Hotels lose night staff's time to carrying small orders upstairs. They need a wheeled delivery robot that takes one order in one locked compartment from reception to the room, calls the lift by radio, hands the order to the guest at its touch screen and returns to its charging dock. It shares corridors with children and luggage, on carpet and stone, at 5 to 35 °C. Contact with its body must be sensed from every side.

The dock exists. It charges 24 V lithium packs with 5 A at two sprung contacts, one above the other on the centre line, 92 and 122 mm over the floor, with an infrared beacon 66 mm high. It is approached at 0.2 m/s.

We assemble and test in house, and buy from foundries, machine shops, moulders, sheet-metal and tube shops, extruders, printers, board makers and catalogue houses.

| Need | Target or limit |
|---|---|
| Yearly volume | 2,000 |
| Works cost | at most 3,000 euros |
| Footprint when driving; height | 560 mm circle; 1,200 mm |
| Empty mass | at most 50 kg |
| Order | 10 kg; 230 × 200 × 270 mm |
| Speed; acceleration | 1.2 m/s; 1.5 m/s² |
| Ramp | 1 in 10 at 0.5 m/s |
| Brakes, without power | hold on 10°; stop from full speed in 0.5 m |
| Lift sills; gaps | 10 mm; 30 mm |
| Level push at the top without tipping | 60 N |
| Running time; recharge | 8 h; 5 h |
| Lower edge of the compartment's opening; emergency stop | at least 600 mm; 800 mm over the floor |
| Time to open | 3 s |
| Force on a trapped finger | at most 100 N |
| Pull that the lock resists, also without power | 100 N |

**Design reasoning**

## What the corridor asks of the wheels

Empty the robot may weigh 50 kg; I plan for 45 kg, so 55 kg laden. The loads on two driven wheels of 172 mm are:

- Acceleration: 55 × 1.5 = 83 N, or 3.5 N m a wheel.
- A 1 in 10 ramp: 55 × 9.81 × 0.0995 = 54 N, or 2.3 N m a wheel. Both together take 5.9 N m.
- Holding on 10°: 55 × 9.81 × 0.174 = 94 N.

A hub motor wheel with 7 N m rated and 18 N m peak covers this. At 133 rpm it runs 1.2 m/s. Its spring-applied 5 N m brake gives 2 × 5 / 0.086 = 116 N without power.

## Six wheels on an uneven floor

The robot must turn on the spot in a lift, so the driven wheels stand on the middle line, 380 mm apart, with two casters ahead and two behind. All four casters are fixed under the base plate. A 10 mm sill under the leading pair then lifts the axle line by 10 × 154 / 290 = 5.3 mm, and the driven wheels must follow the floor. Each slides upright on two 12 mm rods, 15 mm up and 8 mm down.

Two springs of 4.4 N/mm, fitted at 40 N each, and the wheel unit's own weight put about 122 N on each tyre. More would hold slopes better, but that load comes off the casters, which keep the robot upright.

The axle has two flats and is clamped into an aluminium carrier. Four M6 screws at 4 N m press with 4 × 4 / (0.2 × 0.006) = 13 kN. On flats 7.7 mm wide that resists about 50 N m, against the motor's 18.

## Choices weighed

| Question | Taken | Weighed against it | Why that loses |
|---|---|---|---|
| Drive | hub motor wheels | gearmotors inboard | only 44 mm are free between wheel carrier and battery |
| Wheel guide | upright slide | trailing arm | braking would change the load on the tyre |
| Door | lifts on a hinge in the head | hinged at the side | its 284 mm leaf reaches about 175 mm beyond the skirt, the lifting one 117 (about 170 once lengthened for the order); it must also be pressed shut |
| Bumper | the skirt itself floats | a separate bumper ring | another piece outside the widest line |
| Outer shells | injection moulded | thermoformed | laps, bosses and screw seats would be bonded on by hand, which the cost aim doesn't allow at 2,000 a year |
| Chassis | laser-cut plates on pillars | one large casting | its tool costs more than it saves in screws |

## A stack with the weight at the bottom

The battery lies on the 3 mm base plate, under a 4 mm deck that stands on nine pillars 101 mm long. Four extruded posts rise from the deck and carry a tray for the computer and control board, a shelf for the compartment and a top plate for the door drive. Hat-section side rails brace the posts, carry the shells and serve as cable ducts.

The compartment is 270 mm wide, 235 mm deep at its sides and 301 mm high under the door's arms. Its opening begins 668 mm over the floor. The emergency stop sits in the back of the cap, 930 mm high.

## A door that can't press

A worm gearmotor of 1 N m and 18 rpm drives the hinge shaft through a 2:1 toothed belt. That gives about 1.9 N m against the door's own 0.8 to 1 N m, and 85° in 85 / 54 = 1.6 s. A freewheel on the shaft lets the motor lift the door but never push it down, so its own weight closes it, helped over the last millimetre by the lock. A hub that slips at 2 N m lets a hand push the open door down.

A permanent magnet of 150 N locks the door at the sill; current is needed only to release it. Against a level pull at the door's lower edge that is 150 × 260 / 278 = 140 N. A switch beside the magnet loses the keeper once it lifts by 1 mm, and the robot then stays where it is.

## Sensing people and edges

The skirt's two halves float on eight rubber mounts. After about 2 mm they meet safety edges on the base plate's rim. A laser scanner looks ahead through a slot about 280 mm over the floor. A camera in the head looks 35° down at the floor ahead, and a second one guides docking. Six sonars and two cliff sensors complete the view.

## Materials and processes

| Pieces | Material | Process |
|---|---|---|
| Skirts, collar, shells, cheeks, side strips, liner | ABS | injection moulded; skirts and liner then drilled |
| Light ring, door, shield, windows | PC | injection moulded |
| Cap, bezel | PC-ABS | injection moulded, cap then drilled, both painted |
| Lower rims | EPDM | compression moulded |
| Base plate, deck, door carrier, keeper | steel S235 | laser cut; carrier bent |
| Tray, shelf, rails, cleats, battery brackets, motor mount | galvanised DX51D | laser cut, bent |
| Top plate | aluminium 5052-H32 | laser cut, tongue bent |
| Posts | aluminium 6063-T6 | extruded, sawn, drilled |
| Wheel carriers, bearing blocks | aluminium 6061-T6 | milled |
| Axle clamps | steel S355 | laser cut |
| Pillars, stop posts | steel 11SMnPb30 | turned |
| Door shaft; spacers | stainless 303; 304 | turned; sawn tube |
| Wheel springs | spring steel | coiled |
| Dock contacts | brass C360 | milled, nickel plated |

Moulding asks for even walls, 3 to 4 mm on the large pieces, draft and rounded inside corners. Large mouldings also vary in size. Each shell therefore has one round hole a side that sets its height, and slots with 0.7 mm of float elsewhere. Rim, light ring and side strip are each used twice from one tool.

Wheels, casters, battery, gearmotor, belt, lock, sensors, computer and screen are bought.

## Cables, assembly and service

Two cable trunks rise inside the side rails. Each wheel lead makes a tall arch over the deck, which takes up the wheel's travel. All leads of the front skirt part at one 12-pole plug.

Assembly runs upward: base plate with casters and battery, deck, wheel units from below, power board and scanner, skirts, light ring and collar. Compartment, tray, rails and top plate follow, then door, cap and shells. The side strips go on last, held by magnets over the shell screws. For service they lift off with a suction cup.

## Check against the brief

| Target | Verdict |
|---|---|
| Footprint, height | met: about 504 mm over contacts and sensors, up to 554 with the wider skirt; 970 mm, about 1,060 with the door open |
| Mass | 45 of 50 kg by plan, without the wider skirt and plates, the longer door and the touch strips; to be added up again with them |
| Order | room inside met; entry missed for a stiff box of full size: only 212 mm lie between lower edge and top plate, and it doesn't pass tilted either. Boxes up to 200 mm high pass. The lower edge must drop to 605 mm, with door and lock: 880 − 605 = 275 mm, of which screws under the top plate take 3, so a stiff box of full size is to be tried; the door's drive is then to be worked out again. The 10 kg are met: in mid-span they put 98 × 290 / (4 × 147) = 48 MPa on the 2 mm shelf, whose steel yields at about 140 or more |
| Speed, acceleration | met: 3.5 of 7 N m, where friction is at least 83 / 244 = 0.34 |
| Ramp | torque met; its foot uses 136 × 0.1 × 154 / 290 = 7.2 of 8 mm droop, so grip there is to be tested |
| Hold on 10° | met: 116 against 94 N, where friction is at least 93.7 / 244 = 0.38 |
| Stop in 0.5 m | 1.2² / (2 × 116 / 55) = 0.34 m once the brakes have closed, where friction is at least 116 / 244 = 0.48; that leaves them 0.16 / 1.2 = 0.13 s to close. Both to be tested on polished floors |
| Sills, gaps | travel met, 5.3 of 8 mm; grip to be tested. Crossed squarely, a 30 mm gap lets a caster sink 37.5 − √(37.5² − 15²) = 3.1 mm. Turned along it, the 24 mm wheel can drop in: wider wheels, or a straight run-up that turns them, are to be worked out |
| Push of 60 N | missed: with the rear casters turned inward, 45 × 9.81 × 0.110 / 0.97 = 50 N. The far casters lift much earlier, below 30 N. Toward a front corner, over a driven wheel and a front caster, it is 45 × 9.81 × 0.134 / 0.97 = 61 N before any lean, so missed with it. All four casters must stand further out, under a skirt of up to 550 mm; how far, and whether the driven wheels must follow, is to be worked out, with the lean on the wheel springs and the droop at ramps |
| Running 8 h | not shown: the 23 Ah pack gives 23 × 24 / 68 = 8.1 h when new, with nothing to spare for ageing, where 20 Ah would give 480 / 68 = 7 h. Its 552 Wh in 3.1 litres and 5 kg are 180 Wh a litre and 110 Wh a kilogram, which lithium-ion cells leave room for. The 68 W are an estimate and a larger pack would overrun the recharge, so the draw is to be measured, and cut until a worn pack lasts too |
| Recharge in 5 h | if all 35 W of the electronics stayed on, they would take 1.5 A of the current, and the pack 23 / (5 − 1.5) = 6.6 h. So the controller puts all but the 2 W radio, which takes the next call, to sleep at the dock: 23 / (5 − 0.1) = 4.7 h, which leaves 18 minutes for the slower final phase, to be tested |
| Contact from every side | at the skirt about 60 N expected, to be tested; missed above it, where nothing senses touch. Shells, door and cap need touch-sensing strips that stop the robot, at a force to be worked out |
| Lower edge, stop | met: 668 mm, 605 once lowered for the order, and 930 mm |
| Opening time | met: 1.6 s |
| Trapped finger | up to about 60 N at the door's upper corners, an estimate; to be tested |
| Lock | level pull met: 140 N; slanted upward, 150 × 260 / 320 = 122 N, or 117 N once the seal's 6 N push is taken off, to be tested. A 120 N magnet would leave only 114 × 260 / 320 = 93 N there, plus the door's weight |
| Dock | met: contacts at 92 and 122 mm, receiver at 66 mm |
| Cost | not costed, so the 3,000 euros must be checked against suppliers' prices before release; moulded shells, shared tools, laser-cut plates and bought wheels serve it |
| 5 to 35 °C | not shown: lithium-ion cells take charge from about 0 °C, but how warm 35 W make the column, with its one fan, in a 35 °C corridor is to be measured against the bought units' limits |
| Lift call, handover | lift radio and touch screen are in the model; the link to a hotel's lift is to be tested |

Two more weak spots remain. An abrupt 10° ramp foot would lift the driven wheels off the floor, and the brakes with them; ramps are therefore measured when a hotel is mapped, and any steeper than 1 in 10 is barred to the robot. And a battery change means taking off the front shell and the front skirt, because neither has a hatch.

The model that follows doesn't yet have the casters further out under their wider skirt, the touch strips or the lower opening. All three hold up its release.

design.py (build123d, millimetres) builds the pieces and their assembly, and ends with product, the parts list, where each made piece names the folder of its shop programs. Its other words: bodies: what moves as one, the first standing still; joins: how the copies of a body hold; joints: a tree, each at 0 in the pose drawn; stops: copies that meet at the end of a range; couples: gears, screws, belts and cables; rolls: how it runs on the floor; springs: their two ends; cables: drawn only; order: each copy with the way it comes from, and how far; show: about six seconds of the product at work; along: threaded on before the wire is fixed; carries: the load of its use; yearly: how many are made in a year; spec: the ratings, loads, sizes and flows of such a product; drives: what moves each axis; tools: tool points with their payload. Part 1 of 4:

FILE: design.py
"""Hotel delivery robot: two hub wheels and four casters under a round column with one compartment and a lifting door.

Front is the door's side, which it turns to the guest. It drives toward +y, scanner first, at up to 1.2 m/s and 1.5 m/s2
(0.5 m/s on ramps, up to 1 in 10), and turns on the spot; it backs only onto its dock, at 0.2 m/s. Its brakes hold it on 10 degrees.
"""

from functools import cache
from math import atan2, cos, degrees, hypot, pi, radians, sin, sqrt, tan

from build123d import *


# ---------------------------------------------------------------- Skin
SHELL_WALL, REAR_WALL = 3.5, 3.8  # the rear shell has the longest flow
WALL = 3
SEAM = 0.5
DRAFT = 1
INSIDE_ROUND = WALL / 2  # where two moulded walls meet
SKIRT_R, BELLY_Z, BELLY_R = 250, 140, 550
SKIRT_Z, SKIRT_GAP = 25, 1.5  # the gap under the light ring lets the skirt float
RIM_Z, RIM_TOP, RIM_LIP, RIM_BEAD = 20, 32, 1.5, 2.5  # it clears a sill and the foot of a ramp
RING_Z, RING_TOP, RING_R, RING_WALL = 218, 240, 244, 3
RING_BACK_R = 229  # the wall that carries the LED strip
COLUMN = [(243.5, RING_TOP), (233.5, 300), (225.5, 365), (217, 450), (211.5, 540), (209, 630), (207, 780), (205.8, 930)]  # radius, height
COLUMN_ENDS = (252, 195), (205.5, 980)
SILL_Z = 630
CORE_R, CORE_DRAFT = 204, 0.75  # the cone of cap, door and shield, at the sill
SHIELD_EDGE = [(0, 412), (46, 424), (84, 455), (112, 502), (130, 565), (138, SILL_Z), (141.5, 730), (144.5, 900)]  # half width, height
SCOOP_AXIS_Y, SCOOP_LAND, SCOOP_FOOT = 250, 1.6, [(560, 195), (476, 364)]
SHIELD_LAP = 8
WINDOW_TOP, WINDOW_HALF, WINDOW_T = 476, 72, 1.5
WINDOW_NOTCH = 8  # in the shield, behind the front shell: room for the stub of the window's gate
WAIST_Z, WAIST_SLOPE = 885, 10.5  # the white's upper edge at the side seams
CHEEK_FOOT, CHEEK_Y, CHEEK_ROUND = (-158, 740), -138, 36
PEAK_Y, PEAK_ROUND, EDGE_ROUND = 143, 45, 2
DIP_KNEE, DIP_ROUND, DIP_FOOT = (186, 802), 500, (236, 686)  # the slice that makes the U at the back: y, z
DIP_EDGE = [(0, 761), (54, 776), (99, 823), (127, 870), (150, 930)]
SLOT_Z, SLOT_TOP = 262, 305  # the scanner's slot
GATE_LAND_Y = 231.6  # a small flat over the slot takes the rear shell's sprue
BULKHEAD_R, BULKHEAD_Y, BULKHEAD_T = 280, -148, 4
EAVE_X, EAVE_LEAN = 226, 10  # the inner edge of the slot's roof, where it ends at the side seams
STRIP_W, STRIP_L, STRIP_Z, STRIP_T = 40, 370, 597, 1.5
CROWN_Z, CROWN_R, CROWN_TILT = 942, 2600, 9
CAP_ROUND, BROW_ROUND, CAP_HEM_Z, LIP_ROUND = 10, 40, 800, 3
VISOR = [(150, CAP_HEM_Z), (190, 742)]
DOOR_TOP_Z, DOOR_HALF, DOOR_TAPER, DOOR_GAP = 920, 142, 1.2, 3
EAR, TONGUE_Y, SHOULDER, EAR_ROUND = (90, -89), -112, (DOOR_HALF, -124), 22
BEZEL_W, BEZEL_L, BEZEL_H, BEZEL_ROUND, BEZEL_WALL = 220, 140, 5, 12, 2.5
BEZEL = Plane((0, 90, 962.5), x_dir=(1, 0, 0), z_dir=(0, -sin(radians(6)), cos(radians(6))))
PLINTH_BLEND = [(0, 0), (3.5, 2.5), (9, 12)]  # depth under the bezel, spread
DISPLAY_W, DISPLAY_L = 164, 96  # 7 inch panel
SONAR_Z, SONAR_ANGLES, SONAR_D = 150, (-41, 0, 41), 20
FITTING_Z, SWITCH_ANGLE, SWITCH_D, SOCKET_ANGLE, SOCKET_D = 182, 66, 19, 76, 12
CONTACT_Z, CONTACT_W, CONTACT_H, CONTACT_Y, CONTACT_T, CONTACT_PITCH = (92, 122), 42, 10, -240, 12, 30
RECEIVER_Z, RECEIVER_D = 66, 10
RELEASE_ANGLE = 180 + SWITCH_ANGLE  # the key switch that frees the brakes
STOP_Z, STOP_D = 930, 22.5  # a 22 mm panel device in the back of the cap
VISOR_WINDOW, VISOR_WINDOW_Z, VISOR_LEDGE = (114, 54), 864, 4  # before the floor camera

# ---------------------------------------------------------------- Chassis
WHEEL_D, WHEEL_W, TRACK = 172, 50, 380
AXLE_Z, AXLE_D, AXLE_FLATS, AXLE_END_X = WHEEL_D / 2, 16, 14, 123
CASTER_H, CASTER_D, CASTER_W, CASTER_TRAIL, CASTER_HOLES = 100, 75, 24, 22, 45
TRAILING_AT, LEADING_AT = (110, -132), (62, 158)
PLATE_T, BASE_R, BASE_NOTCH = 3, 235, (120, -195)
BASE_TOP = CASTER_H + PLATE_T
DECK_Z, DECK_T, DECK_R = 204, 4, 232
DECK_TOP = DECK_Z + DECK_T
PILLAR_D, PILLARS = 14, [(-180, -114), (-92, -195), (92, -195), (180, -114), (-180, 114), (-92, 195), (0, 127), (92, 195), (180, 114)]
# All four casters stand under the base plate. Each wheel slides upright on two rods, so that neither braking nor a slope levers load off it:
# its springs and its own weight put 122 N on the tyre. If the body nods, the springs relax and give the load back to the casters.
BUMP, DROOP = 15, 8  # a 12 mm sill takes 6.4 of the droop, the foot of a ramp 7.2
ROD_D, ROD_L, ROD_PITCH, ROD_SEAT, ROD_TAPPED = 12, 140, 60, 15, 12
GUIDE_D, GUIDE_L, GUIDE_FLANGE, GUIDE_FLANGE_T, GUIDE_PCD, GUIDE_SUNK = 21, 57, 32, 6, 32, 4.1  # LMK12LUU
SPRING_WIRE, SPRING_D, SPRING_COILS, SPRING_PRELOAD, SPRING_SEAT_T = 2, 18, 9, 9, 2.5  # 4.4 N/mm, 40 N as fitted
BUFFER_D, BUFFER_H, DROOP_RING_T, ROD_WASHER_T = 20, 15, 3, 1.6
CARRIER_X, CARRIER_T, CARRIER_L = 140, 32, 86
BRIDGE_L, BRIDGE_H = 38, 12  # over the axle, between the springs: it keeps the rods parallel when the clamp is tightened
CLAMP_T, CLAMP_L, CLAMP_HOLES = 8, 46, (14, 28)  # screws at 4 N m grip 50 N m
WHEEL_WINDOW = [(260, -96), (160, -96), (160, -49), (83, -49), (83, 49), (160, 49), (160, 96), (260, 96)]
BATTERY_SIZE, BATTERY_Y, BATTERY_SOCKET = (160, 205, 94), -60, (-45, 66)
BRACKET_W, BRACKET_FOOT, BRACKET_H, BRACKET_HOLES = 44, 27, 38, (24, 17, 27)  # the holes' pitch, reach and height
CLIFF_AT, CLIFF_D = (68, 208), 12
# The skirt is the bumper. It floats on eight rubber mounts; about 60 N from any side carry it over 2 mm onto the switches on the base plate's edge.
BOBBIN_D, BOBBIN_H, BOBBIN_STUD, BOBBIN_TAPPED, LUG_WASHER_T = 10, 15, 10, 5, 0.8
TOP_LUG, LOW_LUG, LUG_W, LUG_SEAT, KEY_HOLE = (118, 184), (170, 143), 14, 14, 12
TOP_SEAT, LOW_SEAT = DECK_Z - BOBBIN_H, BASE_TOP + BOBBIN_H
EDGE_H, EDGE_OUT, EDGE_GRIP, EDGE_START, EDGE_ARCS = 8, 8, 4, 27, (126, 45)  # the switches' section; in degrees, where they begin, the leading one and each front one
SKIRT_LAPS = {1: (60, 150), -1: (80, 170)}  # heights at each side of a half
RING_FEET, RING_FOOT_R, RING_FOOT_TOP = (15, 72, 108, 165), 220, 223.5
RING_HOLE = 5  # for M4: it takes up the scatter of the shrinkage between the outer feet
FINGERS, FINGER_R, FINGER_TOP = (30, 70, 110, 150), (233.2, 239), 243.5
WELL = (90, 98)
SCANNER_Y, SCANNER_W, SCANNER_HOLES = 172, 62, (78, 36)

# ---------------------------------------------------------------- Frame and compartment
POST, POST_X, POST_Y, POST_WALL, POST_WEB = 20, 155, 58, 2, 8
ROOF_Z, ROOF_T, ROOF_R, ROOF_BACK_Y = 880, 3, 194, 124
ROOF_TOP = ROOF_Z + ROOF_T
SHELF_TOP, SHELF_T, SHELF_BACK_Y, APRON_Y, APRON_Z, APRON_HALF = 528, 2, 104, -165, 434, 92
TRAY_TOP, TRAY_T, TRAY_HALF_Y = 380, 2, 100
FLANGE_H, FLANGE_HOLE, FLANGE_HALF = 30, 19, 72
CLEAT_T, CLEAT_W, CLEAT_HOLE, CLEAT_PLAY = 2, 27, (130, 55), 1.5
RAIL_T, RAIL_X, RAIL_HALF, RAIL_Z, RAIL_BOLTS_Z = 2, 194.5, 40, (425, 775), (455, 755)
SHELL_SCREW_Y = 10
FRONT_SCREWS = [(459, 16), (575, 10)]  # height, length of the standoff
CHEEK_SCREWS = [(676, 8), (752, 7)]
REAR_SCREWS = FRONT_SCREWS + CHEEK_SCREWS
SEAT_T, SEAT_HALF, SEAT_HOLE, SEAT_POCKET, SEAT_FLOAT = 2.5, 7.5, 5.2, 10, 0.7  # for screws with a shoulder 5 x 2.5 under a head 9 across
FRONT_LAPS, REAR_LAPS, LAP_L = (385, 610), (345, 495, 650, 790), 8
STRIP_MAGNETS, MAGNET_D, MAGNET_T, CUP_D = [(436, 16), (555, 10), (732, 7)], 6, 3, 8.5  # each clings to a steel standoff
LINER_Z, LINER_HALF, LINER_BACK_Y, LINER_R, LINER_ROUND, LINER_DRAFT = 540, 138, 106, 192, 25, 0.6
LINER_TOP, LINER_LIP_Z = ROOF_Z - SEAM, 668
MOUTH_CORNER, MOUTH_SPLAY, MOUTH_LEAN = (129, -140), 50, 3.5  # at the sill; its edges stand square to the wall, and lean back so that the mould shuts at an angle
LINER_RIBS = (-110, -50, 10, 70)
LINER_FEET = [(x, y) for x in (-100, 100) for y in (LINER_RIBS[0], LINER_RIBS[-1])]
LINER_GATE, GATE_HOLE = (0, LINER_RIBS[1]), 10  # the stub of its sprue stands over a hole in the shelf
SEAL_Z, SEAL_H, SEAL_T, SEAL_ANGLE, SEAL_TURN = 633, 8, 10.5, 15, 25
HOOK_Y, HOOK_Z = -116, (621, 660)
SHIELD_BOSSES = [(x, z) for x in (-78, 78) for z in (484, 513)]
CAMERA_Z, CAMERA_SIZE, CAMERA_HOLES = 454, (90, 25, 25), 45
TONGUE_BEND_Y, TONGUE_L, TONGUE_HALF, CAMERA_DIP, CAMERA_SEAT = 150, 36, 34, 35, 21  # the floor camera's seat on the roof
CAP_BOSSES = [(x, y) for x in (-162, 162) for y in (-92, 92)]  # a driver 40 across has a free way up to each
CAP_FLOAT = 0.5  # their slots in the roof point at the axis: they take up the scatter of the shrinkage, and keep the cap centred
PILOT = 3.4  # for 4.2 mm screws in plastic
SCREEN_SIZE, SCREEN_HOLES, EAR_T = (172, 108, 17), (192, 90), 0.8

# ---------------------------------------------------------------- Door drive
HINGE_Y, HINGE_Z, DOOR_SWING = -47, 910, 85
SHAFT_D, JOURNAL_D, SHAFT_FLATS = 12, 10.01, 8
SPACER_D, SPACER_WALL = 12, 0.8  # stock tube
ARM_X, ARM_T, ARM_HUB, ARM_Z = 88, 3, 11, (844, 882)
ARM_SLOT, ARM_SLOT_LEAN, ARM_STOP_Z = 8, 4, 911  # the open door's arms stop on the tops of their slots in the cap
BAR_Y, DOOR_BOSSES = -160, [(x, z) for x in (-70, 70) for z in (856, 874)]
BEARING_X, BEARING_SIZE, BEARING_SEAT = 70, (10, 22, 6), 21.98  # 6900, in an N7 seat
BLOCK_T, BLOCK_W, BLOCK_OVER, BLOCK_HOLES = 10, 42, 15, 30
BELT_PITCH, BELT_W, BIG_TEETH, SMALL_TEETH = 3, 15, 36, 18  # HTD 210-3M
MOTOR_Y, MOTOR_FACE_X, MOTOR_HOLES = HINGE_Y + 64, 14, [(y, z) for y in (-9, 24) for z in (-9, 9)]
MOUNT_T, MOUNT_X, MOUNT_HOLES_Y = 2, 48, (MOTOR_Y - 7, MOTOR_Y + 23)
FLAG_X, FLAG_R, SENSOR_Y, SENSOR_SIZE = -32, 21, 16, (25, 8, 12)
SENSOR_GAP, SENSOR_FOOT, SENSOR_PEG, PEG_HOLE = 1, 5, -8, 3
SENSOR_X = FLAG_X - 3.5 - SENSOR_GAP - SENSOR_SIZE[0] / 2
LOCK_Z, LOCK_D, LOCK_L, FLUTE_Y, FLUTE_HALF = 650, 25, 25, -168.8, 18
KEEPER_W, KEEPER_L, KEEPER_T, KEEPER_ROUND, PAD_D, PAD_T = 36, 56, 3, 12, 20, 2
KEEPER_HOLES, KEEPER_PLAY = [(s * 17, s * 11) for s in (-1, 1)], 0.5  # clear of the magnet and the switch; the play under its screws lets the keeper tilt
KEEPER_BOSS_D, KEEPER_PILOT, KEEPER_SCREW_D, KEEPER_GRIP = 6, 2.5, 2.9, 5.7
SHUT_X, SHUT_GAP, SHUT_HEAD, LEDGE_HALF = 23.5, 1.5, 8.5, 32  # the switch beside the lock loses the keeper once that lifts by 1 mm
LEDGE_OUT = LOCK_L - SHUT_GAP - SENSOR_SIZE[2]

# ---------------------------------------------------------------- Electrics
PCB_T = 1.6
PCB_MARGIN = 5
POWER_AT, POWER_SIZE, POWER_STANDOFF, WHEEL_FUSES = (0, -100), (180, 120), 12, [(-20, 52), (20, 52)]
POWER_PLUGS = {"battery": (0, 46), "left wheel": (-52, 13), "right wheel": (52, 13), "dock": (-78, -12), "socket": (-78, -27), "main switch": (80, -10), "stop": (80, -25), "brake switch": (80, -40), "controller": (46, -51), "computer": (-50, -52), "screen": (-78, -42), "scanner": (-64, -41), "fan": (-64, -52)}
WHEEL_PLUG_PEG = (10.87, -3.18)  # Molex Mega-Fit, 6 poles
CONTROL_AT, CONTROL_SIZE, CONTROL_STANDOFF = (68, -28), (120, 130), 8
CONTROL_PLUGS = {"power": (-28, -52), "front sonar": (0, -42), "front ring": (20, -42), "rear ring": (38, -42), "computer": (-52, -20), "door motor": (46, 26), "shut": (50, 12), "open": (50, 0), "lamp": (50, -12), "lock": (50, -24), "rear sonar": (-10, 57), "front bumper": (20, -56), "rear bumper": (-30, 57)}
LAMP_AT, LAMP_SIZE, LAMP_STANDOFF, LAMP_SLOT, LENS_T, LAMP_WIRES = (0, -86), (76, 16), 8, (44, 8), 2, (25, 0)
COMPUTER_AT, COMPUTER_SIZE, COMPUTER_HOLES = (-68, -8), (104, 130, 46), (118, 100)
RADIO_AT, RADIO_SIZE, RADIO_HOLES = (-58, 34), (76, 52, 24), 88
ANTENNAS = [(-104, 98), (-20, 100), (104, 98)]
FAN_AT, FAN_SIZE, FAN_T, FAN_HOLES = (50, 110), 60, 15, 50
SPEAKER_AT, SPEAKER_D, SPEAKER_HOLES = (-126, -126), 57, 46  # it plays down through the deck, and out under the skirt
GROMMET_D, GROMMET_BORE = 28, 23
DECK_GROMMETS = [(-91, 0), (91, 0), (BATTERY_SOCKET[0], -197), (POST_X, -88), (-40, 108), (-POST_X, 88)]
PLUG_SIZE, SOCKET_SIZE, PLUG_Z = (19, 8.5, 10), (22, 11, 18), 240  # all leads of the front skirt part here; the plug passes through the grommet under it
ROOF_GROMMETS, APRON_GROMMET = [(-166, 18), (166, 18)], (0, 497)
CLIP_Z, CLIP_REACH = (545, 715), 28.5

TAP_DRILL = {3: 2.5, 4: 3.3, 5: 4.2, 6: 5}
PITCH = {3: 0.5, 4: 0.7, 5: 0.8, 6: 1}
CLEAR = {3: 3.4, 4: 4.5, 5: 5.5, 6: 6.6}
STANDOFF_D = {3: 4.2, 4: 7.1}
CLINCH = {3: (4.2, 6.3, 1.5), 4: (5.4, 7.9, 2), 5: (6.4, 8.7, 2), 6: (8.7, 11, 4)}  # hole, body, height
FAR = 1200
UP = (Align.CENTER, Align.CENTER, Align.MIN)
DOWN = (Align.CENTER, Align.CENTER, Align.MAX)
SIDES = (-1, 1)


# ================================================================ Bodies that the skin is cut from
def slope(degrees):
    return tan(radians(degrees))


def four(dx, dy, at=(0, 0)):
    """The corners of a hole pattern."""
    return [(at[0] + s * dx / 2, at[1] + t * dy / 2) for s in SIDES for t in SIDES]


def core_r(z):
    return CORE_R + (SILL_Z - z) * slope(CORE_DRAFT)


def skirt_r(z, inset=0):
    return SKIRT_R - BELLY_R + sqrt((BELLY_R - inset) ** 2 - (z - BELLY_Z) ** 2)


@cache
def column_r(z):
    line = Edge.make_spline([Vector(*p) for p in (COLUMN_ENDS[0], *COLUMN, COLUMN_ENDS[1])])
    return line.find_intersection_points(Axis((0, z, 0), (1, 0, 0)))[0].X


def on_skirt(z, angle):
    """The plane that touches the skirt, its z pointing out; the angle runs from the front toward +x."""
    out, lean = Vector(sin(radians(angle)), -cos(radians(angle)), 0), (z - BELLY_Z) / BELLY_R
    return Plane(out * skirt_r(z) + Vector(0, 0, z), x_dir=Vector(0, 0, 1).cross(out), z_dir=out * sqrt(1 - lean**2) + Vector(0, 0, lean))


def slab(x=(-FAR, FAR), y=(-FAR, FAR), z=(-FAR, FAR)):
    return Solid.make_box(*(max(v) - min(v) for v in (x, y, z)), Plane((min(x), min(y), min(z))))


def above(z, degrees):
    """All that lies over a plane through height z on the axis, which rises to the back."""
    return Pos(0, 0, z) * Rot(degrees, 0, 0) * slab(z=(0, FAR))


def turned(points, curve=Spline, y=0):
    """A body of revolution inside a line of (radius, height); its seam lies at the side."""
    with BuildPart() as body:
        with BuildSketch(Plane.XZ):
            with BuildLine():
                curve(*points)
                Polyline(points[-1], (0, points[-1][1]), (0, points[0][1]), points[0])
            make_face()
        revolve(axis=Axis.Z)
    return Pos(0, y, 0) * body.part


@cache
def barrel(inset=0):
    return turned([(skirt_r(z, inset), z) for z in (-20, BELLY_Z, 270)], ThreePointArc)


@cache
def column(inset=0):
    return turned([(r - inset, z) for r, z in (COLUMN_ENDS[0], *COLUMN, COLUMN_ENDS[1])])


@cache
def core(inset=0):
    return turned([(core_r(z) - inset, z) for z in (350, 1010)], Polyline)


@cache
def scoop(inset=0):
    """The dished slice that bevels the white round the shield."""
    edge = [(hypot(x, SCOOP_AXIS_Y + sqrt((core_r(z) + SCOOP_LAND) ** 2 - x * x)), z) for x, z in SHIELD_EDGE]
    return turned([(r - inset, z) for r, z in (*SCOOP_FOOT, edge[0], *edge[2:], (edge[-1][0] - 2, 985))], y=SCOOP_AXIS_Y)


@cache
def u_prism(rear=False, lap=0):
    """The U of the shield, or that of the visor, drawn out along y."""
    edge = DIP_EDGE if rear else SHIELD_EDGE
    half = [(x + lap * min(x / 60, 1), z - lap * max(1 - x / 130, 0)) for x, z in edge]
    with BuildPart() as prism:
        with BuildSketch(Plane.XZ):
            with BuildLine():
                Spline(*[(-x, z) for x, z in half[:0:-1]], *half)
                Polyline(half[-1], (half[-1][0], FAR), (-half[-1][0], FAR), (-half[-1][0], half[-1][1]))
            make_face()
        extrude(amount=-300 if rear else 300)
    return prism.part


def waist(y):
    return y, WAIST_Z + y * slope(WAIST_SLOPE)


@cache
def trim():
    """The white shells as seen from the side: up round the cheek, along the cap and down the back."""
    with BuildPart() as side:
        with BuildSketch(Plane.YZ) as line:
            Polygon(CHEEK_FOOT, (-300, 600), (-300, 150), (300, 150), (300, 500), DIP_FOOT, DIP_KNEE, waist(PEAK_Y), waist(CHEEK_Y), align=None)
            for corner, radius in ((waist(CHEEK_Y), CHEEK_ROUND), (waist(PEAK_Y), PEAK_ROUND), (DIP_KNEE, DIP_ROUND)):
                fillet(line.vertices().sort_by_distance((*corner, 0))[0], radius)
        extrude(amount=300, both=True)
    return side.part


@cache
def strip_prism(grow=0):
    with BuildPart() as prism:
        with BuildSketch(Plane.YZ), Locations((0, STRIP_Z)):
            SlotOverall(STRIP_L + 2 * grow, STRIP_W + 2 * grow, rotation=90)
        extrude(amount=300, both=True)
    return prism.part


@cache
def head(rounding, inset=0):
    """The cone under its crown, with the edge between them rounded; sheared, so that the top rises to the back."""
    edge, foot = core_r(CROWN_Z - 8) - inset, SILL_Z - 90
    rim = (edge, CROWN_Z - CROWN_R + sqrt((CROWN_R - inset) ** 2 - edge**2))
    with BuildPart() as body:
        with BuildSketch(Plane.YZ) as section:
            with BuildLine():
                RadiusArc((0, CROWN_Z - inset), rim, CROWN_R - inset)
                Polyline(rim, (core_r(foot) - inset, foot), (0, foot), (0, CROWN_Z - inset))
            make_face()
            fillet(section.vertices().sort_by_distance((*rim, 0))[0], rounding - inset)
        revolve(axis=Axis.Z)
    shear = Matrix([[1, 0, 0, 0], [0, 1, 0, -CORE_R * slope(CROWN_TILT) * slope(CORE_DRAFT)], [0, slope(CROWN_TILT), 1, 0]])
    return body.solid().transform_geometry(shear)


def door_plan(z, grow):
    """The door from above, with its two ears; it narrows downward."""
    g = grow + (z - DOOR_TOP_Z) * slope(DOOR_TAPER)
    ear, shoulder = (EAR[0] + g * 0.15, EAR[1] + g * 1.15), (SHOULDER[0] + g, SHOULDER[1] + g * 0.53)
    with BuildSketch(Plane.XY.offset(z)) as plan:
        with BuildLine():
            ThreePointArc((-ear[0], ear[1]), (0, TONGUE_Y + g), ear)
            Polyline(ear, shoulder, (shoulder[0], -300), (-shoulder[0], -300), (-shoulder[0], shoulder[1]), (-ear[0], ear[1]))
        make_face()
        fillet(plan.vertices().filter_by(lambda v: v.Y > -200), EAR_ROUND + g)
    return plan.sketch


@cache
def doorway(grow=0):
    return loft([door_plan(z, grow) for z in (SILL_Z - 40, 990)], ruled=True, mode=Mode.PRIVATE)


def boss(at, along, d, length=70):
    """A boss from its seat into the wall that carries it."""
    return Solid.make_cone(d / 2, d / 2 + length * slope(0.6), length, Plane(at, z_dir=along))


def rod(at, along, d, length):
    return Solid.make_cylinder(d / 2, length, Plane(at, z_dir=along))


def cored(at, along, d, seat, length=70):
    """The hole of a boss: plain as far as the screw or insert reaches, then drafted."""
    return rod(at, along, d, seat) + Solid.make_cone(d / 2, d / 2 - length * slope(0.55), length, Plane(Vector(at) + Vector(along) * seat, z_dir=along))


def rib(z, r, height=7):
    """A level stiffening rib inside a shell of inner radius r."""
    with BuildPart() as ring:
        with BuildSketch(Plane.XZ):
            Polygon((r - height, z - 0.6), (r + 1.5, z - 1.3), (r + 1.5, z + 1.3), (r - height, z + 0.6), align=None)
        revolve(axis=Axis.Z)
    return ring.part


def lap(z, side, way, r, body):
    """A level rib that reaches past the side seam and backs the next shell, whose inner radius is r. Its own shell lies toward way along y."""
    edge, root = r - 0.3, 50
    with BuildPart() as finger:
        with BuildSketch(Plane.XY.offset(z)):
            plan = [(r - 5, -LAP_L), (edge - 1.2, -LAP_L), (edge - 0.2, 3 - LAP_L), (edge, SEAM / 2), (r + 2, SEAM / 2), (r + 2, root), (r - 5.8, root)]
            Polygon(*[(side * x, way * y) for x, y in plan], align=None)
        extrude(amount=2, both=True)
        with BuildSketch(Plane.YZ):
            Polygon(*[(way * y, z + h) for y, h in ((-LAP_L, -0.7), (root, -1.3), (root, 1.3), (-LAP_L, 0.7))], align=None)
        extrude(amount=300, both=True, mode=Mode.INTERSECT)
        add(body, mode=Mode.INTERSECT)
    return finger.part


# ================================================================ Skirt, rim and light ring
def skirt_lugs(at, seat, way):
    """Two ribbed lugs with open slots, over (1) or under (-1) their rubber mounts; drafted but for the seat."""
    (x, y), tip, flat, root = at, 6, LUG_SEAT, 58
    with BuildPart() as lugs:
        with BuildSketch(Plane.YZ):
            side = [(-tip, 0), (flat, 0), (root, (flat - root) * slope(DRAFT)), (root, WALL + root * slope(0.55)), (-tip, WALL - tip * slope(0.55))]
            Polygon(*[(-y - a, seat + way * h) for a, h in side], align=None)
        extrude(amount=200, both=True)
        with BuildSketch(Plane.XY.offset(seat)):
            with Locations((-x, tip - y), (x, tip - y)):
                Trapezoid(LUG_W + 2 * (root + tip) * slope(DRAFT), root + tip, 90 - DRAFT, align=(Align.CENTER, Align.MAX))
            with Locations((-x, 10 - y), (x, 10 - y)):
                SlotCenterToCenter(20, CLEAR[4], rotation=90, mode=Mode.SUBTRACT)
        extrude(amount=10, both=True, mode=Mode.INTERSECT)
        for s in SIDES:
            for reach, width, height in ((7, 1.6, 2.5), (root, 2.7, 18)):
                with BuildSketch(Plane.XZ.offset(y + reach)), Locations((s * x, seat + way * (1 + height / 2))):
                    Rectangle(width, height)
            loft()
        add(barrel(1), mode=Mode.INTERSECT)
    return lugs.part


@cache
def skirt_half():
    with BuildPart() as half:
        add(barrel())
        add(barrel(SHELL_WALL), mode=Mode.SUBTRACT)
        add(skirt_lugs(TOP_LUG, TOP_SEAT, -1))
        add(skirt_lugs(LOW_LUG, LOW_SEAT, 1))
        add(slab(y=(-FAR, -SEAM / 2), z=(SKIRT_Z, RING_Z - SKIRT_GAP)), mode=Mode.INTERSECT)
        for side, heights in SKIRT_LAPS.items():
            for z in heights:
                add(lap(z, side, -1, skirt_r(z, SHELL_WALL), barrel(1)))
    return half.part


def contact_pocket(z, grow, y):
    with BuildSketch(Plane.XZ.offset(-y)) as mouth:
        with Locations((0, z)):
            RectangleRounded(CONTACT_W + 2 * grow, CONTACT_H + 2 * grow, 1 + grow)
    return mouth.sketch


def contact_room(z, grow):
    return loft([contact_pocket(z, grow + 0.1 + k * slope(DRAFT), CONTACT_Y + grow - k) for k in (0, 24)], ruled=True, mode=Mode.PRIVATE)


TERMINAL_D, TERMINAL_H = 8, 4  # the boss behind a dock contact, which reaches through the skirt
SKIRT_HOLES = [(SONAR_Z, a, SONAR_D) for a in SONAR_ANGLES]  # height, angle, diameter
FRONT_HOLES = [*SKIRT_HOLES, (FITTING_Z, SWITCH_ANGLE, SWITCH_D), (FITTING_Z, SOCKET_ANGLE, SOCKET_D), (RECEIVER_Z, 0, RECEIVER_D)]
REAR_HOLES = [*[(z, 180 + a, d) for z, a, d in SKIRT_HOLES], (FITTING_Z, RELEASE_ANGLE, SWITCH_D)]


def front_skirt_moulding():
    with BuildPart() as skirt:
        add(skirt_half())
        for z in CONTACT_Z:  # pockets for the dock contacts
            add(contact_room(z, WALL) & barrel(1))
            add(contact_room(z, 0), mode=Mode.SUBTRACT)
            with Locations(Plane.XZ.offset(-CONTACT_Y)), Locations((0, z)):
                Cylinder(TERMINAL_D / 2 + 0.3, 10, mode=Mode.SUBTRACT)
                with GridLocations(CONTACT_PITCH, 1, 2, 1):
                    Cylinder(CLEAR[4] / 2, 10, mode=Mode.SUBTRACT)
    return skirt.part


def rear_skirt_moulding():
    with BuildPart() as skirt:
        add(skirt_half(), rotation=(0, 0, 180))
    return skirt.part


def drilled_skirt(moulding, holes):
    with BuildPart() as skirt:
        add(moulding)
        for z, angle, d in holes:
            with Locations(on_skirt(z, angle)):
                Cylinder(d / 2, 16, mode=Mode.SUBTRACT)
    return skirt.part


def make_front_skirt():
    return drilled_skirt(front_skirt_moulding(), FRONT_HOLES)


def make_rear_skirt():
    return drilled_skirt(rear_skirt_moulding(), REAR_HOLES)


def make_rim():
    """One half, so that each half of the skirt comes off by itself."""
    inner, outer, top = skirt_r(SKIRT_Z, SHELL_WALL), skirt_r(SKIRT_Z), skirt_r(RIM_TOP)
    with BuildPart() as rim:
        with BuildSketch(Plane.XZ) as section:
            Polygon((inner - RIM_LIP, RIM_Z), (outer + RIM_LIP, RIM_Z), (top + RIM_BEAD, SKIRT_Z), (top + RIM_BEAD, RIM_TOP), (top, RIM_TOP), (outer, SKIRT_Z), (inner, SKIRT_Z), (inner, SKIRT_Z + 3), (inner - RIM_LIP, SKIRT_Z + 3), align=None)
            fillet(section.vertices().group_by(Axis.Y)[0], 1.5)
        revolve(axis=Axis.Z, revolution_arc=180)
        add(slab(y=(SEAM / 2, FAR)), mode=Mode.INTERSECT)
    return rim.part


def ring_feet():
    return [(RING_FOOT_R * cos(radians(a)), RING_FOOT_R * sin(radians(a))) for a in RING_FEET]


def make_light_ring():
    floor, lean = RING_Z + RING_WALL, (RING_TOP - RING_Z) * slope(DRAFT)
    with BuildPart() as ring:
        with BuildSketch(Plane.XZ) as section:  # lens, floor and the wall for the strip
            Polygon((RING_BACK_R - RING_WALL, RING_Z), (RING_R + lean, RING_Z), (RING_R, RING_TOP), (RING_R - RING_WALL + 2 * lean, RING_TOP), (RING_R - RING_WALL + lean, floor), (RING_BACK_R + lean, floor), (RING_BACK_R, RING_TOP - 2), (RING_BACK_R - RING_WALL + lean, RING_TOP - 2), align=None)
            fillet(section.vertices().group_by(Axis.Y)[1], INSIDE_ROUND)
        revolve(axis=Axis.Z, revolution_arc=180)
        add(slab(y=(SEAM / 2, FAR)), mode=Mode.INTERSECT)
        for angle in RING_FEET:  # feet
            with BuildSketch(Plane.XY.offset(floor).rotated((0, 0, angle))), Locations((RING_FOOT_R + 1.5, 0)):
                SlotOverall(13, 10)
            extrude(amount=DECK_TOP - floor, taper=DRAFT)
        for x, y in ring_feet():
            add(boss((x, y, RING_FOOT_TOP), (0, 0, -1), 9, RING_FOOT_TOP - floor))
            add(boss((x, y, RING_FOOT_TOP), (0, 0, -1), RING_HOLE, 20), mode=Mode.SUBTRACT)
        for angle in FINGERS:  # they back the lower edge of front shell and collar
            for z0, z1, outer, width in ((floor, RING_TOP - SEAM, RING_R - 1, 2.5), (RING_TOP - SEAM, FINGER_TOP, FINGER_R[1], 2)):
                inner = FINGER_R[0] + (z0 - floor) * slope(DRAFT)
                with BuildSketch(Plane.XY.offset(z0).rotated((0, 0, angle))), Locations((inner, 0)):
                    Rectangle(outer - inner, width, align=(Align.MIN, Align.CENTER))
                extrude(amount=z1 - z0, taper=0.6)
                if z0 == floor:
                    fillet(ring.edges(Select.NEW).filter_by(lambda e: (e @ 0.5).Z < z1 - 0.1), INSIDE_ROUND / 2)
    return ring.part


# ================================================================ White column
def bulkhead(r, lean=0):
    return turned([(r, SLOT_Z - 20), (r + 80 * slope(lean), SLOT_Z + 60)], Polyline, BULKHEAD_Y)


def hollow(body, end):
    """The inside of a shell, rounded where its wall meets the floor (0) or the ceiling (-1)."""
    with BuildPart() as room:
        add(body)
        fillet(room.faces().sort_by(Axis.Z)[end].edges(), INSIDE_ROUND)
    return room.part


def make_collar():
    """The sill and the back wall of the scanner's slot."""
    on_bulkhead = lambda p: abs(p.Z - SLOT_Z) < 0.01 and abs(hypot(p.X, p.Y - BULKHEAD_Y) - BULKHEAD_R) < 0.5
    with BuildPart() as collar:
        add(column() & slab(z=(RING_TOP, SLOT_Z)))
        add(hollow(column(SHELL_WALL) & slab(z=(0, SLOT_Z - WALL)), -1), mode=Mode.SUBTRACT)
        add((bulkhead(BULKHEAD_R, -0.6) & column() & slab(z=(SLOT_Z - WALL, FAR))) - above(SLOT_TOP - SEAM, DRAFT))
        add(bulkhead(BULKHEAD_R - BULKHEAD_T, 0.6), mode=Mode.SUBTRACT)
        add(slab(y=(SEAM / 2, FAR)), mode=Mode.INTERSECT)
        fillet([e for e in collar.edges() if all(on_bulkhead(e @ t) for t in (0, 0.5, 1))], INSIDE_ROUND)
        for s in SIDES:  # screw wells down to the deck
            with Locations((s * WELL[0], WELL[1] + 8, SLOT_Z)):
                Box(22, 20, WALL, align=DOWN)
            add(boss((s * WELL[0], WELL[1], DECK_TOP), (0, 0, 1), 15, SLOT_Z - DECK_TOP))
            add(boss((s * WELL[0], WELL[1], DECK_TOP + WALL), (0, 0, 1), 10, SLOT_Z - DECK_TOP), mode=Mode.SUBTRACT)
            add(rod((s * WELL[0], WELL[1], DECK_TOP), (0, 0, 1), CLEAR[4], WALL), mode=Mode.SUBTRACT)
        with BuildSketch(Plane.XY.offset(SLOT_Z)), Locations((0, SCANNER_Y)):
            RectangleRounded(SCANNER_W + 6, SCANNER_W + 6, 10)
        extrude(amount=-WALL, mode=Mode.SUBTRACT)
    return collar.part


def shell_screws(rows, y, sides=SIDES):
    """The flat seats of the screws that the side strips hide."""
    return [Plane((s * (RAIL_X + standoff + SEAT_T), y, z), x_dir=(0, 0, 1), z_dir=(s, 0, 0)) for s in sides for z, standoff in rows]


def fastened(blank, rows, y, sides=SIDES, tail=42):
    """A shell with the recess for the side strip, and in it flat-bottomed seats. The second hole sets its height; the others are slots, in which it floats.

    Where the mould opens along y, each seat runs on in a tail until it meets the wall.
    """
    with BuildPart() as shell:
        add(blank)
        for s in sides:
            for z, standoff in rows:
                for reach in (SEAM / 2, tail):
                    half = SEAT_HALF + reach * slope(0.6)
                    with BuildSketch(Plane.XZ.offset(-reach * y / abs(y))):
                        Polygon(*[(s * (RAIL_X + standoff + x), z + h) for x, h in ((0, -half), (10, -half - 0.5), (10, half + 0.5), (0, half))], align=None)
                add(loft(mode=Mode.PRIVATE) & column(1))
        add(strip_prism(SEAM) - column(STRIP_T), mode=Mode.SUBTRACT)
        for s in sides:
            for k, seat in enumerate(shell_screws(rows, y, (s,))):
                for d, depth in ((SEAT_HOLE, -SEAT_T), (SEAT_POCKET, 5)):
                    with BuildSketch(seat):
                        Circle(d / 2) if k == 1 else SlotCenterToCenter(2 * SEAT_FLOAT, d)
                    extrude(amount=depth, mode=Mode.SUBTRACT)
            for z, _ in STRIP_MAGNETS:
                add(rod((s * RAIL_X, 0, z), (s, 0, 0), CUP_D + 1, 30), mode=Mode.SUBTRACT)
    return shell.part


@cache
def front_body(inset=0):
    return column(inset) & scoop(inset) & slab(y=(-FAR, 30 + inset), z=(200 + inset, 960 - inset))


def topped(body):
    """A shell's body, cut off along the cap; its upper edge is rounded."""
    on_skin = lambda p: p.Z > CHEEK_FOOT[1] and abs(hypot(p.X, p.Y) - column_r(p.Z)) < 0.05
    with BuildPart() as shell:
        add(body & trim())
        fillet([e for e in shell.edges() if all(on_skin(e @ t) for t in (0, 0.5, 1))], EDGE_ROUND)
    return shell.part


def front_wall(body):
    with BuildPart() as wall:
        add(body)
        add(front_body(SHELL_WALL), mode=Mode.SUBTRACT)
        add(u_prism(), mode=Mode.SUBTRACT)
        add(core(-SEAM), mode=Mode.SUBTRACT)
    return wall.part


def make_front_shell():
    with BuildPart() as shell:
        add(front_wall(front_body() & slab(y=(-FAR, -SEAM / 2), z=(RING_TOP, SILL_Z - SEAM))))
        for z in (275, 335):
            add(rib(z, column_r(z) - SHELL_WALL) & slab(y=(-FAR, -30)))
        add([lap(z, s, -1, column_r(z) - REAR_WALL, column(1)) for z in FRONT_LAPS for s in SIDES])
    return fastened(shell.part, FRONT_SCREWS, -SHELL_SCREW_Y)


def hook_x():
    return sqrt((column_r(SILL_Z) - SHELL_WALL) ** 2 - (HOOK_Y - 1.2) ** 2) - 0.3


def cheek_hook():
    """A rib that bears on the liner and reaches down behind the front shell: it holds the cheek's front edge both ways."""
    (low, high), inner, outer = HOOK_Z, LINER_HALF + (HOOK_Z[1] - LINER_Z) * slope(LINER_DRAFT) + 0.3, hook_x()
    with BuildPart() as hook:
        with BuildSketch(Plane.XZ.offset(-HOOK_Y)):
            Polygon((inner, SILL_Z), (outer - 10, low + 1), (outer, low), (outer, SILL_Z + SEAM), (outer + 8, SILL_Z + SEAM), (outer + 8, high), (inner, high - 12), align=None)
        extrude(amount=2, both=True)
        with BuildSketch(Plane.XY.offset(low)):
            Polygon((inner, HOOK_Y - 0.8), (outer + 8, HOOK_Y - 1.2), (outer + 8, HOOK_Y + 1.2), (inner, HOOK_Y + 0.8), align=None)
        extrude(amount=high - low, mode=Mode.INTERSECT)
        add(column(1), mode=Mode.INTERSECT)
    return hook.part


@cache
def make_right_cheek():
    with BuildPart() as cheek:
        add(front_wall(topped(front_body() & slab((0, FAR), (-FAR, -SEAM / 2), (SILL_Z + SEAM, FAR)))))
        add(cheek_hook())
    return fastened(cheek.part, CHEEK_SCREWS, -SHELL_SCREW_Y, sides=(1,), tail=SHELL_SCREW_Y + SEAT_HALF)


def make_left_cheek():
    with BuildPart() as cheek:
        add(make_right_cheek())
        mirror(about=Plane.YZ, mode=Mode.REPLACE)
    return cheek.part


def roof_opening():
    """What lies before the roof of the scanner's slot. Its edge leans to the mould's pull right up to the seams."""
    with BuildPart() as opening:
        with BuildSketch(Plane.XY.offset(SLOT_TOP + 15)):
            with Locations((0, BULKHEAD_Y)):
                Circle(BULKHEAD_R - BULKHEAD_T)
            Trapezoid(2 * EAVE_X, 150, 90 - EAVE_LEAN, align=(Align.CENTER, Align.MIN), mode=Mode.INTERSECT)
        extrude(amount=-80)
    return opening.part


def make_rear_shell():
    with BuildPart() as shell:
        add(topped((column() & above(SLOT_TOP, DRAFT) & slab(y=(SEAM / 2, GATE_LAND_Y))) - u_prism(rear=True)))
        add(hollow(column(REAR_WALL) & above(SLOT_TOP + WALL, DRAFT), 0), mode=Mode.SUBTRACT)
        add(roof_opening(), mode=Mode.SUBTRACT)
        for z in (400, 510, 620, 730):
            add(rib(z, column_r(z) - REAR_WALL) & slab(y=(50, FAR)))
        add([lap(z, s, 1, column_r(z) - SHELL_WALL, column(1)) for z in REAR_LAPS for s in SIDES])
    return fastened(shell.part, REAR_SCREWS, SHELL_SCREW_Y)


def make_side_strip():
    """It lies in its recess, held by three magnets; a suction cup lifts it off the shells' screws."""
    with BuildPart() as strip:
        add(strip_prism() & slab(x=(0, FAR)))
        add(column(), mode=Mode.INTERSECT)
        add(column(STRIP_T), mode=Mode.SUBTRACT)
        for z, standoff in STRIP_MAGNETS:  # their cups
            mouth = (RAIL_X + standoff, 0, z)
            add(boss(mouth, (1, 0, 0), CUP_D, 10) & column(1))
            add(rod(mouth, (1, 0, 0), MAGNET_D + 0.1, MAGNET_T), mode=Mode.SUBTRACT)
            add(rod(mouth, (1, 0, 0), MAGNET_D - 0.6, column_r(z) - STRIP_T - mouth[0]), mode=Mode.SUBTRACT)
    return strip.part


# ================================================================ Shield, door and cap
def window_prism(grow):
    with BuildPart() as prism:
        with BuildSketch(Plane.XZ) as outline:
            low, half = SHIELD_EDGE[0][1] - 4 - grow, WINDOW_HALF + grow
            with BuildLine():
                ThreePointArc((-half - 8, 444), (0, low), (half + 8, 444))
                Polyline((half + 8, 444), (half - 18, WINDOW_TOP + grow), (18 - half, WINDOW_TOP + grow), (-half - 8, 444))
            make_face()
            fillet(outline.vertices().group_by(Axis.Y)[-1], 16)
            fillet(outline.vertices().filter_by(lambda v: abs(v.X) > half), 3)
        extrude(amount=300)
    return prism.part & u_prism(lap=SHIELD_LAP / 2 + grow)


def make_shield():
    with BuildPart() as shield:
        add(core() - core(WALL))
        add(u_prism(lap=SHIELD_LAP) & slab(z=(0, SILL_Z - SEAM)), mode=Mode.INTERSECT)
        add(window_prism(0.25) - core(WINDOW_T), mode=Mode.SUBTRACT)
        add(slab((-WINDOW_NOTCH / 2, WINDOW_NOTCH / 2), (-FAR, 0), (0, SHIELD_EDGE[0][1])) - core(WINDOW_T), mode=Mode.SUBTRACT)
        with BuildSketch(Plane.XZ), Locations((0, CAMERA_Z)):  # behind the window
            RectangleRounded(CAMERA_SIZE[0] + 6, CAMERA_SIZE[2] + 3, 10)
        extrude(amount=300, mode=Mode.SUBTRACT)
        for x, z in SHIELD_BOSSES:
            add(boss((x, APRON_Y, z), (0, -1, 0), 8) & core(1))
            add(cored((x, APRON_Y, z), (0, -1, 0), PILOT, 12) & core(WALL - 0.4), mode=Mode.SUBTRACT)
    return shield.part


def make_camera_window():
    with BuildPart() as window:
        add(core() - core(WINDOW_T))
        add(window_prism(0), mode=Mode.INTERSECT)
    return window.part


# The lock's seat on the liner; its z points to the door.
LOCK = Plane((0, FLUTE_Y - (LOCK_Z - LINER_Z) * slope(LINER_DRAFT), LOCK_Z), x_dir=(1, 0, 0), z_dir=(0, -1, -slope(LINER_DRAFT)))
SHUT = Plane(LOCK.from_local_coords((SHUT_X, -SHUT_HEAD, LEDGE_OUT)), x_dir=LOCK.y_dir, z_dir=LOCK.z_dir)  # that of the switch beside it
KEEPER_SEATS = [LOCK.from_local_coords((*at, LOCK_L - KEEPER_PLAY)) for at in KEEPER_HOLES]

def make_door():
    with BuildPart() as door:
        add(head(BROW_ROUND) & doorway() & slab(z=(SILL_Z + 1.5, FAR)))
        add(head(BROW_ROUND, WALL), mode=Mode.SUBTRACT)
        for x, z in DOOR_BOSSES:
            add(boss((x, BAR_Y, z), (0, -1, 0), 8) & head(BROW_ROUND, 1))
            add(cored((x, BAR_Y, z), (0, -1, 0), PILOT, 12) & head(BROW_ROUND, WALL - 0.4), mode=Mode.SUBTRACT)
        add(rod(LOCK.offset(LOCK_L + KEEPER_T + PAD_T).origin, LOCK.z_dir, PAD_D + 1, 1.6))  # seat of the lock's keeper
        for seat in KEEPER_SEATS:  # bosses that reach through the keeper
            add(boss(seat, (0, -1, 0), KEEPER_BOSS_D) & head(BROW_ROUND, 1))
            add(rod(seat, (0, -1, 0), KEEPER_PILOT, KEEPER_GRIP + 0.6), mode=Mode.SUBTRACT)
    return door.part


def plinth(inset=0):
    """The flat seat of the bezel, which blends into the crown at its front and sides."""
    with BuildPart() as seat:
        for depth, spread in PLINTH_BLEND:
            with BuildSketch(BEZEL.offset(-BEZEL_H - inset - depth)), Locations((0, -spread / 2)):
                RectangleRounded(BEZEL_W - 3 + 2 * (spread - inset), BEZEL_L - 3 + 1.5 * spread - 2 * inset, BEZEL_ROUND - 1.5 - inset + 2 * spread)
        loft()
    return seat.part


def cap_body(inset=0):
    return head(CAP_ROUND, inset) + plinth(inset)


def cap_room():
    """The inside of the cap, rounded behind the doorway's lip and under the plinth."""
    with BuildPart() as seat:
        add(plinth(WALL))
        fillet(seat.faces().sort_by(Axis.Z)[-1].edges(), INSIDE_ROUND)
    behind_lip = lambda p: p.Z > ROOF_TOP and p.Y < 0 and abs(p.X) < DOOR_HALF + DOOR_GAP + 2 * WALL
    with BuildPart() as room:
        add(head(CAP_ROUND, WALL) - doorway(DOOR_GAP + WALL))
        fillet([e for e in room.edges() if all(behind_lip(e @ t) for t in (0, 0.5, 1))], INSIDE_ROUND)
        add(seat.part)
        add(head(CAP_ROUND, WALL) & slab(z=(0, ROOF_TOP + SEAM)))
    return room.part


def below_hem(lift=0):
    with BuildPart() as under:
        with BuildSketch(Plane.YZ), Locations((0, lift)):
            Polygon((-400, CAP_HEM_Z), (-400, 200), (400, 200), (400, VISOR[-1][1]), *VISOR[::-1], align=None)
        extrude(amount=400, both=True)
    return under.part


def visor_prism(grow=0):
    with BuildPart() as prism:
        with BuildSketch(Plane.XZ.offset(-150)), Locations((0, VISOR_WINDOW_Z)):
            RectangleRounded(VISOR_WINDOW[0] + 2 * grow, VISOR_WINDOW[1] + 2 * grow, 14 + grow)
        extrude(amount=-150)
    return prism.part


def arm_slots():
    with BuildPart() as slots:
        with BuildSketch(Plane.XZ), Locations(*[(s * (ARM_X + ARM_T / 2), ARM_STOP_Z) for s in SIDES]):
            Trapezoid(ARM_SLOT + 2 * 50 * slope(ARM_SLOT_LEAN), 50, 90 - ARM_SLOT_LEAN, align=(Align.CENTER, Align.MAX))
        extrude(amount=120)
    return slots.part


STOP = Plane((0, core_r(STOP_Z), STOP_Z), x_dir=(-1, 0, 0), z_dir=(0, 1, slope(CORE_DRAFT)))


@cache
def cap_moulding():
    """Round the doorway a lip reaches down to the roof, and shuts the drive off from the compartment."""
    with BuildPart() as cap:
        add(head(CAP_ROUND) - doorway(DOOR_GAP))
        fillet([e for e in cap.edges() if min((e @ t).Z for t in (0, 0.5, 1)) > CROWN_Z - 45 and max((e @ t).Y for t in (0, 0.5, 1)) < EAR[1] + 2 * DOOR_GAP and max(abs((e @ t).X) for t in (0, 0.5, 1)) < DOOR_HALF + 2 * DOOR_GAP], LIP_ROUND)
        add(plinth())
        add(below_hem(), mode=Mode.SUBTRACT)
        add(cap_room(), mode=Mode.SUBTRACT)
        add(arm_slots(), mode=Mode.SUBTRACT)
        add(visor_prism(SEAM) - head(CAP_ROUND, WINDOW_T), mode=Mode.SUBTRACT)
        add(visor_prism(-VISOR_LEDGE), mode=Mode.SUBTRACT)
        with BuildSketch(BEZEL):  # the screen and the bezel's bosses pass through
            RectangleRounded(SCREEN_SIZE[0] + 3, SCREEN_SIZE[1] + 3, 3)
            with Locations(*four(*SCREEN_HOLES)):
                Circle(4.5)
        extrude(amount=-BEZEL_H - WALL - 1, mode=Mode.SUBTRACT)
        for x, y in CAP_BOSSES:  # for M5 inserts
            add(boss((x, y, ROOF_TOP), (0, 0, 1), 10.5) & head(CAP_ROUND, 1))
            add(cored((x, y, ROOF_TOP), (0, 0, 1), 6, 9) & head(CAP_ROUND, WALL - 0.4), mode=Mode.SUBTRACT)
    return cap.part


def make_cap():
    with BuildPart() as cap:
        add(cap_moulding())
        with Locations(STOP):
            Cylinder(STOP_D / 2, 12, mode=Mode.SUBTRACT)
    return cap.part


def make_visor_window():
    with BuildPart() as window:
        add(visor_prism() & head(CAP_ROUND))
        add(head(CAP_ROUND, WINDOW_T), mode=Mode.SUBTRACT)
    return window.part


def make_bezel():
    with BuildPart() as bezel:
        with BuildSketch(Plane.XY.offset(-BEZEL_H)):
            RectangleRounded(BEZEL_W, BEZEL_L, BEZEL_ROUND)
        extrude(amount=BEZEL_H, taper=3)
        fillet(bezel.edges().group_by(Axis.Z)[-1], 2)
        with BuildSketch(Plane.XY.offset(-BEZEL_H)):
            RectangleRounded(BEZEL_W - 2 * WALL, BEZEL_L - 2 * WALL, BEZEL_ROUND - WALL)
        extrude(amount=BEZEL_H - BEZEL_WALL, taper=3, mode=Mode.SUBTRACT)
        with BuildSketch(Plane.XY.offset(-BEZEL_WALL)):
            RectangleRounded(DISPLAY_W, DISPLAY_L, 2)
        extrude(amount=BEZEL_WALL, taper=-20, mode=Mode.SUBTRACT)
        for x, y in four(*SCREEN_HOLES):
            add(boss((x, y, -BEZEL_H - WALL), (0, 0, 1), 6, BEZEL_H + WALL - 1))
            add(rod((x, y, -BEZEL_H - WALL), (0, 0, 1), 2.3, BEZEL_H + WALL - 1.6), mode=Mode.SUBTRACT)
    return bezel.part


# ================================================================ Chassis and suspension
def bent(plane, t, *middle):
    """The section of sheet t thick along its middle line, bent at an inner radius of t."""
    with BuildSketch(plane) as section:
        with BuildLine():
            FilletPolyline(*middle, radius=1.5 * t)
        trace(line_width=t)
    return section.sketch


def pierced(holes, plane=Plane.XY):
    """Circles for rows of (places, diameter)."""
    with BuildSketch(plane) as circles:
        for places, d in holes:
            with Locations(*places):
                Circle(d / 2)
    return circles.sketch


def board_holes(size, at=(0, 0)):
    return [*four(size[0] - 2 * PCB_MARGIN, size[1] - 2 * PCB_MARGIN, at), at]


def pair(at):
    """A place on the right, and its image on the left."""
    return [(s * at[0], at[1]) for s in SIDES]


CASTERS = pair(TRAILING_AT) + pair(LEADING_AT)
CASTER_BOLTS = [p for at in CASTERS for p in four(CASTER_HOLES, CASTER_HOLES, at)]
BUFFERS, RODS = pair((CARRIER_X, 0)), four(2 * CARRIER_X, ROD_PITCH)
GUIDE_HOLES = four(GUIDE_PCD / sqrt(2), GUIDE_PCD / sqrt(2))
GUIDE_SCREWS = [(x + u, y + v) for x, y in RODS for u, v in GUIDE_HOLES]
POSTS = four(2 * POST_X, 2 * POST_Y)
BATTERY_FRONT = BATTERY_Y - BATTERY_SIZE[1] / 2
BRACKET_SCREWS = four(BRACKET_HOLES[0], BATTERY_SIZE[1] + 2 * BRACKET_HOLES[1], (0, BATTERY_Y))
BATTERY_SCREWS = pair((BRACKET_HOLES[0] / 2, BRACKET_HOLES[2]))
LOW_LUGS, TOP_LUGS = four(2 * LOW_LUG[0], 2 * LOW_LUG[1]), four(2 * TOP_LUG[0], 2 * TOP_LUG[1])
RING_SCREWS = [(s * x, s * y) for s in (1, -1) for x, y in ring_feet()]
WELLS = [(s * WELL[0], WELL[1]) for s in SIDES]
SCANNER_SCREWS = four(*SCANNER_HOLES, (0, SCANNER_Y))
FAN_SCREWS, SPEAKER_SCREWS = four(FAN_HOLES, FAN_HOLES, FAN_AT), four(SPEAKER_HOLES, SPEAKER_HOLES, SPEAKER_AT)
COMPUTER_SCREWS = four(*COMPUTER_HOLES, COMPUTER_AT)
BLOCK_X = BEARING_X - BEARING_SIZE[2] / 2  # the blocks' inner faces
BLOCK_SCREWS = four(2 * BLOCK_X + BLOCK_T, BLOCK_HOLES, (0, HINGE_Y))
MOUNT_SCREWS = [(MOUNT_X, y) for y in MOUNT_HOLES_Y]
SENSOR_AT = (SENSOR_X, HINGE_Y - SENSOR_Y)  # where the flag stands when the door is open
RADIO_SCREWS = [(RADIO_AT[0] + s * RADIO_HOLES / 2, RADIO_AT[1]) for s in SIDES]
LAMP_SCREWS = [(LAMP_AT[0] + s * (LAMP_SIZE[0] / 2 - PCB_MARGIN), LAMP_AT[1]) for s in SIDES]
DECK_TAPS = [(GUIDE_SCREWS + RING_SCREWS + WELLS + SCANNER_SCREWS + FAN_SCREWS + SPEAKER_SCREWS, 4)]  # places, thread


def make_base_plate():
    """It carries the battery, the casters and the bump switches; each wheel comes up through a window with its carrier."""
    with BuildPart() as plate:
        with BuildSketch(Plane.XY.offset(CASTER_H)) as plan:
            Circle(BASE_R)
            Polygon(*WHEEL_WINDOW[::-1], align=None, mode=Mode.SUBTRACT)
            Polygon(*[(-x, y) for x, y in WHEEL_WINDOW], align=None, mode=Mode.SUBTRACT)
            with Locations((0, BASE_NOTCH[1])):  # for the dock contacts
                Rectangle(BASE_NOTCH[0], 100, align=(Align.CENTER, Align.MAX), mode=Mode.SUBTRACT)
            fillet(plan.vertices(), 6)
        extrude(amount=PLATE_T)
        holes = [(PILLARS, CLEAR[6]), (CASTER_BOLTS, CLINCH[6][0]), (BRACKET_SCREWS, CLINCH[5][0]), (LOW_LUGS, CLINCH[4][0]), (pair(CLIFF_AT), CLIFF_D + 0.3)]
        extrude(pierced(holes), 200, mode=Mode.SUBTRACT)
    return plate.part


def make_deck():
    """A driver reaches through it to the skirt's lower screws and to those of the battery's front bracket."""
    with BuildPart() as deck:
        with BuildSketch(Plane.XY.offset(DECK_Z)):
            Circle(DECK_R)
        extrude(amount=DECK_T)
        holes = [(BUFFERS + PILLARS, CLEAR[6]), (POSTS, CLEAR[5]), (TOP_LUGS, CLEAR[4]), (RODS, GUIDE_D + 0.5), (LOW_LUGS + BRACKET_SCREWS[::2], KEY_HOLE)]
        holes += [(board_holes(POWER_SIZE, POWER_AT), STANDOFF_D[3]), (DECK_GROMMETS, GROMMET_D), ([FAN_AT], FAN_SIZE - 6), ([SPEAKER_AT], SPEAKER_D - 9)]
        extrude(pierced(holes + DECK_TAPS), 300, mode=Mode.SUBTRACT)
    return deck.part


TAPPED_DEPTH, DRILLED_DEPTH = 15, 20


def tapped_bar(d, length):
    """A round bar with an M6 thread in each end."""
    with BuildPart() as bar:
        Cylinder(d / 2, length, align=UP)
        chamfer(bar.edges().filter_by(GeomType.CIRCLE), 0.5)
        with Locations(Plane.XY.offset(length), Plane(origin=(0, 0, 0), z_dir=(0, 0, -1))):
            Cylinder(3, TAPPED_DEPTH, align=DOWN, mode=Mode.SUBTRACT)
            Cylinder(TAP_DRILL[6] / 2, DRILLED_DEPTH, align=DOWN, mode=Mode.SUBTRACT)
    return bar.part


def make_pillar():
    return tapped_bar(PILLAR_D, DECK_Z - BASE_TOP)


STOP_POST_L = DECK_Z - CASTER_H - BRIDGE_H - BUMP - BUFFER_H


def make_stop_post():
    return tapped_bar(PILLAR_D, STOP_POST_L)


def sleeve(outer, bore, length):
    with BuildPart() as tube:
        with BuildSketch():
            Circle(outer / 2)
            Circle(bore / 2, mode=Mode.SUBTRACT)
        extrude(amount=length)
    return tube.part


GUIDE_TOP = DECK_TOP + GUIDE_FLANGE_T
SPRING_L = GUIDE_TOP - GUIDE_L - SPRING_SEAT_T - CASTER_H


def make_wheel_spring():
    return sleeve(SPRING_D, SPRING_D - 2 * SPRING_WIRE, SPRING_L)


CARRIER_LOW, CARRIER_HIGH = 0.5 - AXLE_FLATS / 2, CASTER_H - AXLE_Z  # from the axle; the clamp meets the axle 0.5 before the carrier
AXLE_SLOT = AXLE_D + 0.1
CARRIER_TAPS, CARRIER_SEATS, SEAT_LEAD = four(*CLAMP_HOLES), [(0, s * ROD_PITCH / 2) for s in SIDES], 0.5
